Hand-over from the visit to a chain of molecular biology laboratories.

They want an empty hinged bench rack for 96 pipette tips of 10 µL, which they fill themselves. Loose tips in bags get touched and lose sterility. We expect 500,000 racks a year.

**Tips and pipettes**
- 8 × 12 places at 9 mm pitch, for 8 and 12 channel pipettes.
- The tips hang in a 4.0 mm hole by a collar 4.5 to 6 mm across and 7 mm high. They are 31 to 45 mm long overall, and their points must stay 1.5 mm off anything below.
- Seating a row of tips presses with up to 100 N. The tip seats may sink 0.5 mm at most.

**Handling**
- Refilling is tip by tip or all 96 at once, untouched and without tools. Anything that lifts out for this should need 5 to 15 N.
- The rack is opened with one gloved hand, at 3 to 10 N on the finger.
- Shut, it gets picked up by the lid and sometimes turned over. Nothing may come out of place.
- The lid stays open by itself, and throwing it open must not tip the empty rack.
- Users want to see the tips through the shut lid. It keeps dust off but lets steam in.
- Racks stack without sliding.

**Limits**
- Open, at most 155 mm front to back, because hood space is short.
- Shut, at most 75 mm high, for their drawers.
- At most 90 g empty.
- Autoclaved at 121 °C for 20 minutes, again and again; washed with water, 70% ethanol and dilute bleach.

**Our side**
We are a clean-room plastics moulder. Our tools open and shut in a straight line, with no side slides. Packers put the rack together by hand, without glue or screws.

## Design

**Where the tips hang**

The longest tip fixes the heights. It is 45 mm long with a 7 mm collar, so 38 mm hangs below its seat. Add 1.5 mm of air and a floor whose top is 3.2 mm above the bench, and the seats must be at least 42.7 mm up. I put them at 46 mm, which leaves 4.8 mm under the points.

I could mould the holes into the top of the tub. The tub would then have to be cored from below and closed with a separate floor, and nobody could swap all 96 tips at once. So the holes go into a deck that lifts out, and the refill is a loaded deck.

The deck has to carry 100 N along a row. A plain 1.3 mm plate across the 78 mm between the long ledges is hopeless: with PP at 1,300 MPa, 100 × 78³ / (48 × 1,300 × 20.9) gives about 36 mm of sag. The deck therefore becomes an upturned tray. Its platform rises 7 mm above the flange, which gives room for ribs 15.5 mm deep, five across and one lengthwise. Without the raised platform they would be 8.5 mm deep, and about six times less stiff. Three ribs in the base, one lengthwise and two across at 36 mm from the middle, stand under the deck's ribs and carry load down to the floor. A small ring under the middle of the floor stops 0.25 mm above the bench, so the floor can't dip far.

Each hole is 4.0 mm, with a lead-in to 4.4 mm for loose tips. More lead-in would take away the flat seat of a 4.5 mm collar. A sleeve lengthens the hole to 3.8 mm and steadies the tip.

The deck stands on a ledge 29.2 mm up, with about 0.25 mm of play a side. Left loose, it would fall out of its seat when the rack is turned over. Four barbs on the base's long walls overlap the deck's edges by 0.5 mm. They slope 20° from the vertical on the way in and 30° on the way out, and the walls spring to let the deck pass. Two tabs, 20 mm wide, stand 9 mm above the base's rim, so fingers can pinch them and pull.

**A lid that stands up by itself**

Lid and base could be one moulding with a thin hinge between them. But the lid has to be see-through and the base need not be, and the tool would cover twice the area. A steel hinge rod is one more piece to fit and to keep from rusting in steam and bleach. I mould two 3 mm pins on the base instead. The lid has hooks over each pin and a nib that snaps under it, through a mouth of 2.5 mm.

Hood space sets the opening angle. Laid back to 120°, the lid would make the rack about 163 mm deep, over the 155 mm allowed. At 100° it is 138 mm, and the lid's weight is already well behind the pins. Its back wall comes to rest on two rails 9 mm behind the pins.

With its weight out there, a light rack wants to fall over backwards. The tub's own foot ends 39.4 mm behind the centre. I run the hinge cheeks down to the bench as rear feet, with their heels about 54 mm behind the centre. That is just inside the rails' outer edges, so the cheeks still draw straight out of the lower half of the mould. The worst case is a rack without its deck. Its 23 g lid drops 8.6 mm from upright to the rails, which brings 1.9 mJ. With heels at 48 mm, the rack's 57 g would have to rise only 3.8 mm to go over, or 2.1 mJ, about a tenth more. At 54 mm it has to rise 6.5 mm, or 3.7 mJ.

The lid laps the base by 3.5 mm with 0.25 mm of play. That stops falling dust and leaves steam a way in.

**A latch that doesn't lift the rack**

A snap bead round the rim is the simplest latch. But it is undone by lifting the lid, and a bead that lets go at 3 N would lift a 90 g rack, which weighs 0.9 N, off the bench. The force has to stay inside the rack. So a flap on the lid folds down over a catch on the base, and a fingertip pries it off from a recess behind it, about 6.5 mm deep at the flap's end.

The flap hangs on two webs, each 6 mm wide and 0.3 mm thick. A window in it passes over the catch, and the window's far edge clicks behind a barb that hangs 0.5 mm below it. At the front, the lid's shoulder clears the base's rim by 0.7 mm, so the lid can spring down as the edge goes over. If someone lifts the rack by the lid, and the webs take all of about 1.1 N with tips, they see 1.1 / 3.6 = 0.3 MPa. The click pulls harder, by my estimate 2 to 4 MPa.

**Three mouldings, no slides**

All three pieces are polypropylene. Polystyrene softens below 121 °C, and polycarbonate would not last as a folding web. PP stands the steam, the washes and the folding. The lid is a clarified grade, milky but good enough to see tips through; the deck, which touches the tips, is a medical grade. At 500,000 a year all are injection moulded: at an assumed 20 s a shot, one cavity for each piece runs about 2,800 hours.

Mass sets the walls. They are 1.2 mm in the base, 1.1 mm in most of the lid and 1.0 mm in most of the deck's skirt and flange, for 78 g in all. A quarter more throughout would come to about 97 g.

- **Base.** It parts at the band's widest line, 34 mm up, and the hinge pins lie on that line, so they need no slide. The undersides of the deck's barbs are formed through small windows below them. The sprue enters the middle of the floor, and its stub is cut back above the foot.
- **Deck.** The holes widen slightly downward, so that 96 core pins draw out. Two pin gates lie in shallow dimples between the holes. The grip dimples are only 0.2 mm deep, so the tabs can spring off the steel.
- **Lid.** The flap is moulded flat, in the plane of the rim. A round groove leaves the thin webs and fixes the fold. Hooks and nibs sit side by side along each pin, so straight steel reaches both. The gate isn't drawn; it belongs at one end, away from hinge and latch.

Nothing is bought in. The packer stands the base down, presses the deck in until it clicks, lays the lid on shut and presses its back until the nibs snap. The flap is folded last.

**Against the hand-over note**

- Places and pitch: met as drawn, 8 × 12 at 9 mm. Shrinkage is about 1.6%, so the first mouldings must be measured.
- Tip fit: met, with a 4.0 mm hole. A 4.5 mm collar has only 0.05 mm of flat seat a side; off centre it rests partly on the lead-in, but it can't pass the hole.
- Points clear: met, 4.8 mm.
- Sinking under 100 N: to be tested. I estimate 0.3 mm on the ledge alone.
- Refilling: met for both ways. The pull on the deck is to be tested; I expect about 10 N.
- Opening force: not yet met by every rack. I expect about 6 N, but 2 to 11 N at the ends of the moulding tolerances, so a few racks may fall outside 3 to 10 N. Before I release the rack for production, the steel that forms the latch's barb must be trimmed to suit the forces measured on the first mouldings, and the barb's bite on the flap held to a closer tolerance. The model has neither yet. Opening with one gloved hand isn't shown either, and is to be tried on the same mouldings.
- Picked up by the lid or turned over: to be tested. The roof is 15.9 mm above the seats, so a tip with a 7 mm collar can slide 8.9 mm and still be in its hole.
- Lid stays open: met, at 100°. Not tipping is to be tested with hard throws, deck in and deck out. A lid that just falls back brings 1.9 mJ; I estimate that tipping takes 8.5 mJ with the deck in, but only 3.7 mJ with it out, so a hard throw could still tip a rack without its deck. If one does, the heels and the rails above them must reach further back before release.
- Seeing the tips and keeping off falling dust: met, by the clarified lid and its lap. The lap and the four barb windows, which face down, are unsealed; how well steam gets in is to be tested.
- Stacking: met. Corner ribs 2 mm high hold the next foot with 0.25 mm of play a side.
- Open depth: met, 138 mm. Shut height: met, 65 mm over the ribs.
- Mass: met, 78 g.
- Autoclave and washes: PP suits them; repeated cycles are to be tested, with the latch undone.

One weakness stays open. A push on the edge of the open lid reaches the stop rails about tenfold (88 mm against 8.6 mm), and if the rack is held down, I expect something to yield at 8 to 10 N; a free rack tips over first. Whichever of the rails, pins and hooks yields first must be found and thickened before the tools are released. Two trade-offs remain. The latch shuts with a light click, about 2.5 N, because the flap is a lever; a steeper ramp could jam. And the webs take a set, so an opened flap returns only part of the way.

design.py (build123d, millimetres) builds the pieces and their assembly, and ends with product, the parts list, where each made piece names the folder of its shop programs. Its other words: bodies: what moves as one, the first standing still; joins: how the copies of a body hold; joints: a tree, each at 0 in the pose drawn; after: joints that move first; holds_by: the pair that keeps a setting, or hand, or load; stops: copies that meet at the end of a range; order: each copy with the way it comes from, and how far; show: about six seconds of the product at work; comes_out: pulls right out; limbs: a latch, tab or flap that bends as part of its piece; carries: the load of its use; yearly: how many are made in a year; spec: the ratings, loads, sizes and flows of such a product; turn: leaves its place by turning.

FILE: design.py
"""Hinged rack for 96 pipette tips of 10 microlitres: base, deck and lid, all moulded in PP."""
from math import cos, radians, sin, tan

from build123d import *


DRAFT, RIB_DRAFT, SHUT_DRAFT = 1, 0.5, 3  # walls, ribs, and faces where the mould's halves pass each other
EDGE_R, ROOT_R = 0.5, 0.3
PLAY = 0.25  # a side, between mouldings

# Base
BASE_L, BASE_W, BASE_H, BASE_R = 119, 83, 38, 6
WALL = 1.2
BAND_Z, BAND_STEP = 28, 1.3
PARTING_Z = 34  # the band's widest line
LEDGE_Z = BAND_Z + WALL  # carries the deck
FOOT_H = 2  # the floor lies this far above the foot rim
FOOT_IN = BAND_STEP + BAND_Z * tan(radians(DRAFT))
FOOT_ARCH_R, FOOT_ARCH_H = 12, 1.5
RING_D, RING_T = 10, 0.8  # a ring round the gate meets the bench when tips are pressed on
SPRUE_D, STUB_H, DRILL_POINT = 3, 0.6, 118  # what is left of the sprue under the floor
RIB_T, BASE_RIB_X = 0.7, 36  # ribs between the rows of tips, each under one of the deck's
RECESS_W, RECESS_DEEP, BAND_RECESS_DEEP, RECESS_R = 28, 3, 1.2, 1.5
CATCH_W, CATCH_H, CATCH_OUT, CATCH_R = 5.5, 5.5, 5.5, 1
PIT_R, PIT_DEEP, PIT_OUT = 1, 0.3, 2.5
BARB_H, BARB_ROOT, BARB_CREST = 0.6, 2.25, 3.4  # under the catch, and how far they lie out from the band
NOSE_RISE, NOSE_R = 1, 3.5  # the curved ramp from the catch's nose to the barb
SNAP_X, SNAP_L, SNAP_H, SNAP_WINDOW = 8, 6, 0.5, 1.1  # four barbs over windows keep the deck in
SNAP_IN, SNAP_OUT, SNAP_LAND = 20, 30, 0.3  # their ramps, in degrees, and their crest
SNAP_Y = BASE_W / 2 - BAND_RECESS_DEEP - WALL

# Deck
COLUMNS, ROWS, PITCH = 12, 8, 9  # pitch 9, for multichannel pipettes
HOLE_D, MOUTH_D, LEAD_IN = 4, 4.4, 0.5  # tip hole 10, with a flat seat for collars from 4.5
FLANGE_L, FLANGE_W, FLANGE_R = 116, 80, 4.5
FLANGE_H = BASE_H + 1 - LEDGE_Z
PLATFORM_L, PLATFORM_W, PLATFORM_R = 108.5, 72.5, 3.5
DECK_H = FLANGE_H + 7
DECK_WALL, PLATE_T = 1, 1.3
DECK_NOSE, NOSE_ANGLE = 1, 15  # lead-in round the foot
NOTCH_W = 36
SILL_T = 1.3  # closes each notch at its foot and snaps under the base's barbs
RELIEF_W, RELIEF_DEEP, RELIEF_WALL = 22, 0.7, 0.7
TAB_W, TAB_H, TAB_T, TAB_R = 20, 8, 1.6, 2
DIMPLES, DIMPLE_PITCH, DIMPLE_R, DIMPLE_DEEP = (7, 3), (2.5, 2), 1, 0.2
GATE_X, GATE_MARK_D, GATE_MARK_DEEP = 27, 3, 0.2  # the two pin gates lie in these dimples
SLEEVE_D, SLEEVE_H = 5.2, 2.5
DECK_RIBS, DECK_RIB_T = 5, 0.5  # one after every second column, and a long one
SNAP_Z = LEDGE_Z + DECK_NOSE + 0.1 + SNAP_H / tan(radians(SNAP_OUT))  # the barbs' crest; their ramp ends just over the sill

# Lid
LID_WALL, LID_BACK = 1.1, 1.5  # the back wall bears on the stops
LID_LEAD, LID_LEAD_ANGLE = 0.5, 25
LID_L, LID_W, LID_R = BASE_L + 2 * (PLAY + LID_WALL), BASE_W + 2 * (PLAY + LID_WALL), BASE_R + PLAY + LID_WALL
LID_H, LID_LAP, LID_STEP, ARCH_R = 28.5, 3.5, 1, 6
SEAM_Z = BASE_H - LID_LAP  # the shut lid's rim
GIVE, GIVE_Y = 0.7, -12  # ahead of this the lid's shoulder clears the base's rim, so that both fronts can spring as the latch clicks
STACK_H, STACK_LEG = 2, 15
FLAP_W, FLAP_L, FLAP_T, FLAP_R = 23, 13.5, 1.2, 5
WEB_T, WEB_L, WEB_R = 0.3, 1.5, 1  # living hinge: a round groove fixes the fold
SLOT_W, SLOT_L, WINDOW_W, WINDOW_LIP = 11, 4, 7, 0.4
LUG_W, LUG_L, LUG_H, LUG_Z = 6, 2.5, 1.5, 1.5
PIP_W, PIP_L, PIP_H = 3.5, 1.5, 0.2
GUIDE_W, GUIDE_H = 1.2, 0.6
FOLD_Y, FOLD = -(LID_W + WEB_L) / 2, 90
WINDOW_END = FOLD_Y - (SEAM_Z - BAND_Z) - 0.1  # just under the catch when folded

# Hinge: two brackets on the base, each with a pin and a stop rail; two hooks and a snap nib on the lid for each
OPEN = 100
PIN_D, PIN_L, PIN_PLAY, PIN_OUT = 3, 20, 0.2, 2.5
HINGE_X, HINGE_Y, RIM_Z = 33, LID_W / 2 + PIN_OUT, SEAM_Z - PARTING_Z
CHEEK_T, CHEEK_R, HEEL_OUT = 1.6, 2.2, 9  # the cheeks run down to the bench, with heels almost as far back as the stop rail
STOP_Y, STOP_T, STOP_DEEP = 9, 1.5, 2.5  # the rail that the open lid lies on
HOOK_W, HOOK_T, HOOK_DOWN, HOOK_TIP, HOOK_LEAD = 6.3, 1.8, 2.3, 0.6, 0.5
HOOK_PITCH, SEAT_R = PIN_L - HOOK_W - 2 * PIN_PLAY, (PIN_D + PIN_PLAY) / 2
NIB_W, NIB_TIP = 5, (-0.9, -1.5)  # leaves a mouth 0.5 narrower than the pin


def tier(length, width, radius, z0, z1, draft=DRAFT, inset=0, at=(0, 0)):
    """A block with round corners, less an inset all round, that narrows by its draft from z0 to z1."""
    with BuildPart() as block:
        with BuildSketch(Plane((*at, z0), (1, 0, 0), (0, 0, z1 - z0))):
            if radius:
                RectangleRounded(length - 2 * inset, width - 2 * inset, radius - inset)
            else:
                Rectangle(length - 2 * inset, width - 2 * inset)
        extrude(amount=abs(z1 - z0), taper=draft)
    return block.part


def lean(height, draft=DRAFT):
    return height * tan(radians(draft))


def upright(edges):
    return edges.filter_by(lambda edge: abs(edge.tangent_at().Z) > 0.9)


def blade(profile, width, z, up=DRAFT, down=DRAFT):
    """A profile in y and z, so wide along x at the height z."""
    box = profile.bounding_box()
    span = (width, box.size.Y + 10, 0, z)
    with BuildPart() as part:
        extrude(profile, width, both=True)
        add(tier(*span, box.max.Z + 1, up, at=(0, box.center().Y)) + tier(*span, box.min.Z - 1, down, at=(0, box.center().Y)), mode=Mode.INTERSECT)
    return part.part


def thumb_recesses(wall=0):
    """The recesses in the tub's front and back or, grown by a wall, their bulges inside."""
    with BuildPart() as pair:
        with GridLocations(0, BASE_W, 1, 2):
            add(tier(RECESS_W + 2 * (wall + lean(BAND_Z)), 2 * (FOOT_IN + RECESS_DEEP + wall), 0, 0, BAND_Z + wall))
    return pair.part


def snap_windows():
    """The slots in the recesses' shelves through which the undersides of the deck's barbs are moulded."""
    with BuildPart() as slots:
        with GridLocations(2 * SNAP_X, 2 * SNAP_Y - SNAP_WINDOW, 2, 2):
            add(tier(SNAP_L, SNAP_WINDOW, 0, BAND_Z, SNAP_Z, SHUT_DRAFT, -lean(SNAP_Z - BAND_Z, SHUT_DRAFT)))
    return slots.part


def base_room():
    """The inside of the base: six cells between ribs under the ledge, and the seat of the deck above it."""
    rib = RIB_T + 2 * lean(LEDGE_Z, RIB_DRAFT)
    with BuildPart() as room:
        add(tier(BASE_L, BASE_W, BASE_R, LEDGE_Z, FOOT_H + WALL, DRAFT, BAND_STEP + WALL))
        add(thumb_recesses(WALL), mode=Mode.SUBTRACT)
        add(tier(BASE_L, rib, 0, 0, LEDGE_Z, RIB_DRAFT), mode=Mode.SUBTRACT)
        with GridLocations(2 * BASE_RIB_X, 0, 2, 1):
            add(tier(rib, BASE_W, 0, 0, LEDGE_Z, RIB_DRAFT), mode=Mode.SUBTRACT)
        fillet(room.edges().filter_by_position(Axis.Z, 0, BAND_Z), ROOT_R)
        add(tier(BASE_L, BASE_W, BASE_R, BASE_H, LEDGE_Z, RIB_DRAFT, WALL))
        with GridLocations(0, BASE_W, 1, 2):
            add(tier(RECESS_W + 2 * WALL, BASE_W - 2 * SNAP_Y, 0, LEDGE_Z, PARTING_Z + WALL, RIB_DRAFT), mode=Mode.SUBTRACT)
    return room.part


def bracket():
    """Two cheeks from the bench up to the hinge, joined by the pin and the stop rail; the pin's axis is the x axis."""
    inside = BASE_W / 2 - FOOT_IN - WALL / 2 - HINGE_Y
    wall = PIN_OUT + LID_STEP + lean(STOP_Y, RIB_DRAFT)  # from the axis to the lid's back
    top = (wall - STOP_T / 2 + STOP_Y * cos(radians(OPEN))) / sin(radians(OPEN))
    with BuildSketch(Plane.YZ) as rail:
        SlotArc(Edge.make_line((STOP_Y, top), (STOP_Y, STOP_T / 2 - STOP_DEEP)), STOP_T)
    with BuildSketch(Plane.YZ) as cheek:
        Polygon((inside, 0), (inside, -PARTING_Z), (HEEL_OUT, -PARTING_Z), (STOP_Y + STOP_T / 4, STOP_T / 2 - STOP_DEEP), (STOP_Y, 0), align=None)
        fillet(cheek.vertices().group_by(Axis.Y)[0].sort_by(Axis.X)[-1], EDGE_R)
        Circle(CHEEK_R)
    with BuildPart() as part:
        with GridLocations(PIN_L + CHEEK_T, 0, 2, 1):
            add(blade(cheek.sketch + rail.sketch, CHEEK_T, 0, down=RIB_DRAFT))
        extrude(rail.sketch, (PIN_L + CHEEK_T) / 2, both=True)
        Cylinder(PIN_D / 2, PIN_L + CHEEK_T, rotation=(0, 90, 0))
    return part.part


def make_base():
    front, catch_top = -BASE_W / 2, BAND_Z + CATCH_H
    with BuildPart() as base:
        # Tub and band; the rim narrows again where the lid laps over it
        add(tier(BASE_L, BASE_W, BASE_R, BAND_Z, 0, DRAFT, BAND_STEP))
        add(thumb_recesses(), mode=Mode.SUBTRACT)
        fillet(upright(base.edges().filter_by_position(Axis.X, -RECESS_W, RECESS_W)), EDGE_R)
        fillet(base.faces().sort_by(Axis.Z)[0].edges(), ROOT_R)
        add(tier(BASE_L, BASE_W, BASE_R, PARTING_Z, BAND_Z))
        add(tier(BASE_L, BASE_W, BASE_R, PARTING_Z, BASE_H))
        fillet(base.faces().sort_by(Axis.Z)[-1].edges(), ROOT_R)
        with BuildPart(mode=Mode.SUBTRACT) as recess:
            with GridLocations(0, BASE_W, 1, 2):
                add(tier(RECESS_W, 2 * BAND_RECESS_DEEP, 0, BAND_Z, PARTING_Z))
            fillet(recess.edges().group_by(Axis.Z)[-1].filter_by(Axis.Y), RECESS_R)
            add(tier(CATCH_W, 4 * BAND_RECESS_DEEP, 0, PARTING_Z, BAND_Z, at=(0, front)), mode=Mode.SUBTRACT)

        # Catch, cored from below: one ramp leads from its nose to the barb
        nose, crest = (front - CATCH_OUT + lean(CATCH_H), BAND_Z + NOSE_RISE), (front - BARB_CREST, BAND_Z - BARB_H)
        with BuildSketch(Plane.YZ, mode=Mode.PRIVATE) as catch:
            with BuildLine():
                Polyline(crest, (front - BARB_ROOT, BAND_Z), (front + 1, BAND_Z), (front + 1, catch_top), (front - CATCH_OUT, catch_top), nose)
                RadiusArc(crest, nose, NOSE_R)
            make_face()
            fillet(catch.vertices().sort_by(Axis.X)[0], CATCH_R)
        add(blade(catch.sketch, CATCH_W, catch_top - CATCH_R))
        pocket = CATCH_OUT - WALL
        add(tier(CATCH_W - 2 * WALL, pocket, 0, BAND_Z - BARB_H, catch_top - WALL, at=(0, front - pocket / 2)), mode=Mode.SUBTRACT)
        with Locations((0, front - PIT_OUT, catch_top + PIT_R - PIT_DEEP)):
            Sphere(PIT_R, rotation=(90, 0, 90), mode=Mode.SUBTRACT)

        # Hinge brackets
        with Locations((0, HINGE_Y, PARTING_Z)), GridLocations(2 * HINGE_X, 0, 2, 1):
            add(bracket())

        # Inside: ledge, ribs, and the deck's barbs over their windows
        add(base_room(), mode=Mode.SUBTRACT)
        add(snap_windows(), mode=Mode.SUBTRACT)
        tip, deep = SNAP_Y - PLAY - SNAP_H, PLAY + SNAP_H + WALL / 4
        with BuildSketch(Plane.YZ, mode=Mode.PRIVATE) as barb:
            Polygon((tip + deep, SNAP_Z + SNAP_LAND + deep / lean(1, SNAP_IN)), (tip, SNAP_Z + SNAP_LAND), (tip, SNAP_Z), (tip + deep, SNAP_Z - deep / lean(1, SNAP_OUT)), align=None)
        with PolarLocations(0, 2), GridLocations(2 * SNAP_X, 0, 2, 1):
            add(blade(barb.sketch, SNAP_L, SNAP_Z, SHUT_DRAFT, -SHUT_DRAFT))

        # Foot rim, arched at each end
        with BuildPart(mode=Mode.SUBTRACT):
            add(tier(BASE_L, BASE_W, BASE_R, 0, FOOT_H, inset=FOOT_IN + WALL))
            with GridLocations(0, BASE_W, 1, 2):
                add(tier(RECESS_W + 2 * (WALL + lean(BAND_Z)), 2 * (FOOT_IN + RECESS_DEEP + WALL), 0, FOOT_H, 0), mode=Mode.SUBTRACT)
        with Locations((0, 0, FOOT_ARCH_H - FOOT_ARCH_R)):
            Cylinder(FOOT_ARCH_R, BASE_L, rotation=(0, 90, 0), mode=Mode.SUBTRACT)

        # The sprue's root, cut back deep inside a ring that ends just short of the foot
        with BuildSketch(Plane.XY.offset(FOOT_H)):
            Circle(RING_D / 2)
            Circle(RING_D / 2 - RING_T, mode=Mode.SUBTRACT)
        extrude(amount=PLAY - FOOT_H, taper=DRAFT)
        with Locations((0, 0, FOOT_H - STUB_H)):
            Cylinder(SPRUE_D / 2, STUB_H, align=(Align.CENTER, Align.CENTER, Align.MIN))
            Cone(SPRUE_D / 2, 0, SPRUE_D / 2 / lean(1, DRILL_POINT / 2), align=(Align.CENTER, Align.CENTER, Align.MIN), mode=Mode.SUBTRACT)
    return base.part


def deck_form(inset=0):
    """Platform on its notched flange: the deck's outside or, inset by a wall, the room under it."""
    foot, top = (0, DECK_H - PLATE_T) if inset else (DECK_NOSE, DECK_H)
    with BuildPart() as form:
        add(tier(FLANGE_L, FLANGE_W, FLANGE_R, foot, FLANGE_H - inset, RIB_DRAFT, inset))
        if not inset:
            fillet(form.faces().sort_by(Axis.Z)[-1].edges(), EDGE_R)
            add(tier(FLANGE_L, FLANGE_W, FLANGE_R, foot, 0, NOSE_ANGLE))
        with GridLocations(0, FLANGE_W, 1, 2):
            add(tier(NOTCH_W + 2 * inset, 20, 0, FLANGE_H, 0), mode=Mode.SUBTRACT)
        with BuildPart() as platform:
            add(tier(PLATFORM_L, PLATFORM_W, PLATFORM_R, 0, top, RIB_DRAFT, inset))
            fillet(platform.faces().sort_by(Axis.Z)[-1].edges(), ROOT_R if inset else EDGE_R)
            with GridLocations(PLATFORM_L, 0, 2, 1):
                deep = RELIEF_DEEP + lean(DECK_H, RIB_DRAFT) + (RELIEF_WALL if inset else 0)
                add(tier(2 * deep, RELIEF_W + inset, 0, DECK_H, FLANGE_H - inset, RIB_DRAFT), mode=Mode.SUBTRACT)
    return form.part


def make_deck():
    under = DECK_H - PLATE_T
    with BuildPart() as deck:
        add(deck_form())

        # Sills in the notches
        edge = SNAP_Y - PLAY
        with BuildSketch(Plane.YZ, mode=Mode.PRIVATE) as sill:
            Polygon((0, 0), (edge - lean(DECK_NOSE, NOSE_ANGLE), 0), (edge, DECK_NOSE), (edge - lean(SILL_T - DECK_NOSE, SNAP_OUT), SILL_T), (0, SILL_T), align=None)
        with PolarLocations(0, 2):
            add(extrude(sill.sketch, NOTCH_W / 2, both=True, mode=Mode.PRIVATE))

        # Underside: ribs, and a sleeve under each hole
        with BuildPart(mode=Mode.SUBTRACT):
            add(deck_form(DECK_WALL))
            rib = DECK_RIB_T + 2 * lean(under, RIB_DRAFT)
            add(tier(FLANGE_L, rib, 0, under, 0, RIB_DRAFT), mode=Mode.SUBTRACT)
            with GridLocations(2 * PITCH, 0, DECK_RIBS, 1):
                add(tier(rib, FLANGE_W, 0, under, 0, RIB_DRAFT), mode=Mode.SUBTRACT)
            with Locations((0, 0, under)), GridLocations(PITCH, PITCH, COLUMNS, ROWS):
                Cone(SLEEVE_D / 2 - lean(SLEEVE_H), SLEEVE_D / 2, SLEEVE_H, align=(Align.CENTER, Align.CENTER, Align.MAX), mode=Mode.SUBTRACT)

        # Tip holes: narrowest just under the lead-in
        with BuildPart(mode=Mode.PRIVATE) as hole:
            with BuildSketch(Plane.XZ):
                end = under - SLEEVE_H
                Polygon((0, end), (HOLE_D / 2 + lean(DECK_H - LEAD_IN - end, RIB_DRAFT), end), (HOLE_D / 2, DECK_H - LEAD_IN), (MOUTH_D / 2, DECK_H), (0, DECK_H), align=None)
            revolve()
        with GridLocations(PITCH, PITCH, COLUMNS, ROWS):
            add(hole.part, mode=Mode.SUBTRACT)
        with Locations((0, 0, DECK_H)), GridLocations(2 * GATE_X, 0, 2, 1):
            Cylinder(GATE_MARK_D / 2, 2 * GATE_MARK_DEEP, mode=Mode.SUBTRACT)

        # Grip tabs, dimpled outside
        face = FLANGE_L / 2 - lean(FLANGE_H, RIB_DRAFT)
        with BuildPart(mode=Mode.PRIVATE) as tab:
            add(tier(TAB_T, TAB_W, 0, FLANGE_H - EDGE_R, FLANGE_H + TAB_H, at=(face - TAB_T / 2, 0)))
            fillet(tab.edges().group_by(Axis.Z)[-1].filter_by(Axis.X), TAB_R)
            with Locations(Plane((face - lean(TAB_H / 2) + DIMPLE_R - DIMPLE_DEEP, 0, FLANGE_H + TAB_H / 2), (0, 1, 0), (1, 0, lean(1)))):
                with GridLocations(*DIMPLE_PITCH, *DIMPLES):
                    Sphere(DIMPLE_R, rotation=(90, 0, 90), mode=Mode.SUBTRACT)
        with PolarLocations(0, 2):
            add(tab.part)
    return deck.part


def lid_form(inset=0):
    """Shell with a wider band that arches at each end: the lid's outside or, inset by a wall, its inside."""
    band, back = LID_LAP + LID_WALL - inset, LID_BACK - inset if inset else 0
    with BuildPart() as form:
        add(tier(LID_L, LID_W - back, LID_R, 0, LID_H - inset, RIB_DRAFT, inset + LID_STEP, (0, -back / 2)))
        fillet(form.faces().sort_by(Axis.Z)[-1].edges(), EDGE_R)
        with BuildPart():
            add(tier(LID_L, LID_W, LID_R, 0, LID_H / 2, RIB_DRAFT, inset))
            with BuildSketch(Plane.YZ):
                Polygon((-LID_W, band + GIVE), (-LID_W, 0), (LID_W, 0), (LID_W, band), (GIVE_Y, band), (LID_R - LID_W / 2, band + GIVE), align=None)
                with Locations((0, LID_LAP)):
                    Circle(ARCH_R + LID_WALL - inset)
            extrude(amount=LID_L, both=True, mode=Mode.INTERSECT)
    return form.part


def lid_room():
    """The inside of the lid, with a lead-in along the rim's front and ends."""
    return lid_form(LID_WALL) + tier(LID_L, LID_W - LID_WALL, LID_R, 0, LID_LAP / 2, LID_LEAD_ANGLE, LID_WALL - LID_LEAD, (0, -LID_WALL / 2))


def make_lid():
    front = -LID_W / 2
    with BuildPart() as lid:
        add(lid_form())

        # Stacking ribs round the roof's corners; they take the next rack's foot
        with BuildPart():
            add(tier(LID_L, LID_W, LID_R, 0, LID_H + STACK_H, RIB_DRAFT, LID_STEP))
            add(tier(BASE_L, BASE_W, BASE_R, LID_H + STACK_H, LID_H, SHUT_DRAFT, FOOT_IN - PLAY - lean(STACK_H, SHUT_DRAFT)), mode=Mode.SUBTRACT)
            Box(LID_L - 2 * STACK_LEG, LID_W, 3 * LID_H, mode=Mode.SUBTRACT)
            Box(LID_L, LID_W - 2 * STACK_LEG, 3 * LID_H, mode=Mode.SUBTRACT)

        # Latch flap on two living-hinge webs; the window's far edge is bevelled to a lip that snaps behind the barb
        with BuildPart():
            with BuildSketch() as outline:
                with Locations((0, front + LID_WALL / 4)):
                    Rectangle(FLAP_W, FLAP_L + LID_WALL / 4, align=(Align.CENTER, Align.MAX))
                fillet(outline.vertices().group_by(Axis.Y)[0], FLAP_R)
                with Locations((0, front)):
                    Rectangle(SLOT_W, 2 * SLOT_L, mode=Mode.SUBTRACT)
                    Rectangle(WINDOW_W, 2 * (front - WINDOW_END), mode=Mode.SUBTRACT)
            extrude(amount=FLAP_T)
            with BuildSketch(Plane.YZ):
                Polygon((WINDOW_END, WINDOW_LIP), (WINDOW_END, FLAP_T), (WINDOW_END - FLAP_T + WINDOW_LIP, FLAP_T), align=None)
            extrude(amount=WINDOW_W / 2, both=True, mode=Mode.SUBTRACT)
            with Locations((0, FOLD_Y, WEB_T + WEB_R)):
                Cylinder(WEB_R, FLAP_W, rotation=(0, 90, 0), mode=Mode.SUBTRACT)
            with Locations((0, front - SLOT_L, 0)), GridLocations(WINDOW_W + GUIDE_W, 0, 2, 1):
                Box(GUIDE_W, front - SLOT_L - WINDOW_END, GUIDE_H, align=(Align.CENTER, Align.MAX, Align.MAX))

        # Lug between the webs, with an oval pip under it
        with Locations((0, front + LID_WALL / 2, LUG_Z)):
            Box(LUG_W, LUG_L + LID_WALL / 2, LUG_H, align=(Align.CENTER, Align.MAX, Align.MIN))
        with BuildSketch(Plane.XY.offset(LUG_Z)):
            with Locations((0, front - LUG_L / 2)):
                SlotOverall(PIP_W, PIP_L)
        extrude(amount=-PIP_H)

        # Hinge: stiff hooks over the pins, open downward, and a nib between each pair that snaps under the pin
        band, out, tip = -PIN_OUT - LID_WALL / 2, SEAT_R + HOOK_T, SEAT_R + HOOK_LEAD
        with BuildSketch(Plane.YZ, mode=Mode.PRIVATE) as hook:
            Polygon((band, RIM_Z), (0, RIM_Z), (SEAT_R, 0), (SEAT_R, -SEAT_R), (tip, -HOOK_DOWN), (tip + HOOK_TIP, -HOOK_DOWN), (out, RIM_Z), (out - lean(out), out - HOOK_LEAD), (band, RIM_Z + LID_LAP + LID_WALL / 2), align=None)
            fillet(hook.vertices().sort_by(Axis.Y)[-2], CHEEK_R)
            Circle(SEAT_R, mode=Mode.SUBTRACT)
        with BuildSketch(Plane.YZ, mode=Mode.PRIVATE) as nib:
            Polygon((band, RIM_Z), (-SEAT_R - HOOK_TIP, -HOOK_DOWN), (-SEAT_R, -HOOK_DOWN), NIB_TIP, (NIB_TIP[0], 0), (-SEAT_R, 0), (-SEAT_R, RIM_Z), (band, out), align=None)
            Circle(SEAT_R, mode=Mode.SUBTRACT)
        hinges = [Pos(x, HINGE_Y, -RIM_Z) for x in (-HINGE_X, HINGE_X)]
        with Locations(hinges), GridLocations(HOOK_PITCH, 0, 2, 1):
            add(blade(hook.sketch, HOOK_W, RIM_Z, up=SHUT_DRAFT))
        fillet(upright(lid.edges(Select.NEW)), ROOT_R)
        with Locations(hinges):
            add(blade(nib.sketch, NIB_W, RIM_Z, down=SHUT_DRAFT))
        add(lid_room(), mode=Mode.SUBTRACT)
    return lid.part


LID_PLACE = Location((0, HINGE_Y, PARTING_Z), (-OPEN, 0, 0)) * Location((0, -HINGE_Y, RIM_Z))


def on_lid(x, y, z):
    """Where a point of the lid lies when the lid is open."""
    return [round(v, 2) for v in (LID_PLACE * Pos(x, y, z)).position]


if __name__ == "__main__":
    assembly = Compound(children=[
        Location((0, 0, 0)) * make_base(),  # Base-1
        Location((0, 0, LEDGE_Z)) * make_deck(),  # Deck-1
        LID_PLACE * make_lid(),  # Lid-1
    ])

DECK_LIFT = 40  # clears the points of a loaded deck
FLAP_GRIP = {"grip": "Lid-1", "at": on_lid(0, -LID_W / 2 - FLAP_L + 1, FLAP_T / 2), "hold": "Base-1", "by": [["Lid-1", "Base-1"]], "source": "worked"}
LID_GRIP = {"grip": "Lid-1", "at": on_lid(0, -LID_W / 2, LID_H / 2), "hold": "Base-1", "by": [], "source": "worked"}
DECK_GRIP = {"grip": "Deck-1", "at": [(FLANGE_L - TAB_T) / 2, 0, LEDGE_Z + FLANGE_H + TAB_H - 1.5], "hold": "Base-1", "by": [["Deck-1", "Base-1"]], "source": "worked"}

product = {
    "name": "Hinged rack for 96 pipette tips, 10 microlitres",
    "yearly": 500000,
    "pieces": {
        "Base": {"folder": "base", "material": "PP", "finish": "white plastic"},
        "Deck": {"folder": "deck", "material": "PP medical", "finish": "#e8202a plastic"},
        "Lid": {"folder": "lid", "material": "PP", "finish": "clear"},  # a clarified grade, milky rather than clear
    },
    "bodies": {"base": ["Base-1"], "deck": ["Deck-1"], "lid": ["Lid-1"]},
    "joins": [["Lid-1", "Base-1", "snap"], ["Deck-1", "Base-1", "snap"]],  # the pins turn in their clips; the deck comes out again
    "joints": [
        {"name": "lid", "type": "hinge", "on": "base", "moves": "lid", "at": [0, HINGE_Y, PARTING_Z], "axis": [1, 0, 0], "range": [0, OPEN], "holds_by": "hand"},
        # The barbs hold the deck only when it is seated; above them the hand carries it
        {"name": "deck", "type": "slide", "on": "base", "moves": "deck", "at": [0, 0, LEDGE_Z], "axis": [0, 0, 1], "range": [0, DECK_LIFT], "comes_out": True, "holds_by": ["Deck-1", "Base-1"]},
    ],
    "limbs": [{"name": "latch", "of": "Lid-1", "box": [[-FLAP_W, -LID_W, -1], [FLAP_W, FOLD_Y, FLAP_T + 0.05]], "at": on_lid(0, FOLD_Y, 0), "axis": [1, 0, 0], "range": [0, FOLD], "after": {"lid": OPEN}, "holds_by": ["Lid-1", "Base-1"]}],
    "stops": [{"joint": "lid", "at": 0, "between": ["Lid-1", "Base-1"]}, {"joint": "lid", "at": OPEN, "between": ["Lid-1", "Base-1"]}, {"joint": "deck", "at": 0, "between": ["Deck-1", "Base-1"]}],
    "order": [{"put": ["Base-1"]}, {"put": ["Deck-1"], "from": [0, 0, 1], "travel": 20}, {"put": ["Lid-1"], "turn": {"at": [0, HINGE_Y, PARTING_Z], "axis": [1, 0, 0], "angle": OPEN}, "from": [0, 0, 1], "travel": 20}],
    "show": [
        {"move": {"deck": 30}, "seconds": 1}, {"move": {"deck": 0}, "seconds": 1},
        {"move": {"lid": OPEN}, "seconds": 1.3}, {"move": {"latch": FOLD}, "seconds": 0.7},
        {"move": {"latch": 0}, "seconds": 0.7}, {"move": {"lid": 0}, "seconds": 1.3},
    ],
    "carries": [{"on": ["Deck-1"], "newtons": 100}],  # a multichannel pipette seats a row of tips
    "spec": {
        "size": [LID_L, None, None],
        "grams": 78,
        "mates": [["Deck-1", "tip hole 10"], ["Deck-1", "pitch 9"]],
        "wetted": ["Base-1", "Deck-1", "Lid-1"],  # no sample touches them, only washing and steam
        "meets": ["water", "ethanol", "bleach", "autoclave"],
        "range_c": [4, 121],
        "acts": [
            {"act": "flick the latch open", "joint": "latch", "from": FOLD, "to": 0, **FLAP_GRIP, "curve": [[90, 0], [74, 6], [71, 2], [66, -0.5], [30, 0], [0, 0.3]]},
            {"act": "swing the lid open", "joint": "lid", "from": OPEN, "to": 0, **LID_GRIP, "curve": [[100, 0.13], [65, 0.08], [34, 0.01], [0, -0.06]]},
            # The hand holds a pipette, which presses on the deck through a tip
            {"act": "tip on", "mate": "tip 10", "grip": "Deck-1", "at": [PITCH / 2, PITCH / 2, LEDGE_Z + DECK_H], "hold": "Base-1", "by": ["the pipette's cone wedging in the tip"], "curve": [[0, 0], [4.4, 0.2], [5, 10]], "source": "worked"},
            {"act": "pull the deck out", "joint": "deck", "from": 0, "to": DECK_LIFT, **DECK_GRIP, "curve": [[0, 0.2], [0.1, 0.2], [1, 10], [1.3, 3], [2.7, 0.2], [40, 0.2]]},
            {"act": "press a deck in", "joint": "deck", "from": DECK_LIFT, "to": 0, **DECK_GRIP, "at": [0, 0, LEDGE_Z + DECK_H], "curve": [[40, -0.2], [2.7, -0.2], [1.3, 7], [1, -2], [0.1, -0.2], [0, 5]]},
            {"act": "swing the lid shut", "joint": "lid", "from": 0, "to": OPEN, **LID_GRIP, "curve": [[0, 0.08], [34, 0.01], [65, -0.06], [100, -0.11]]},
            {"act": "click the latch shut", "joint": "latch", "from": 0, "to": FOLD, **FLAP_GRIP, "curve": [[0, 0], [58, 0.5], [76, 1.4], [87, 2.4], [89, 0.5], [90, 1]]},
        ],
    },
}
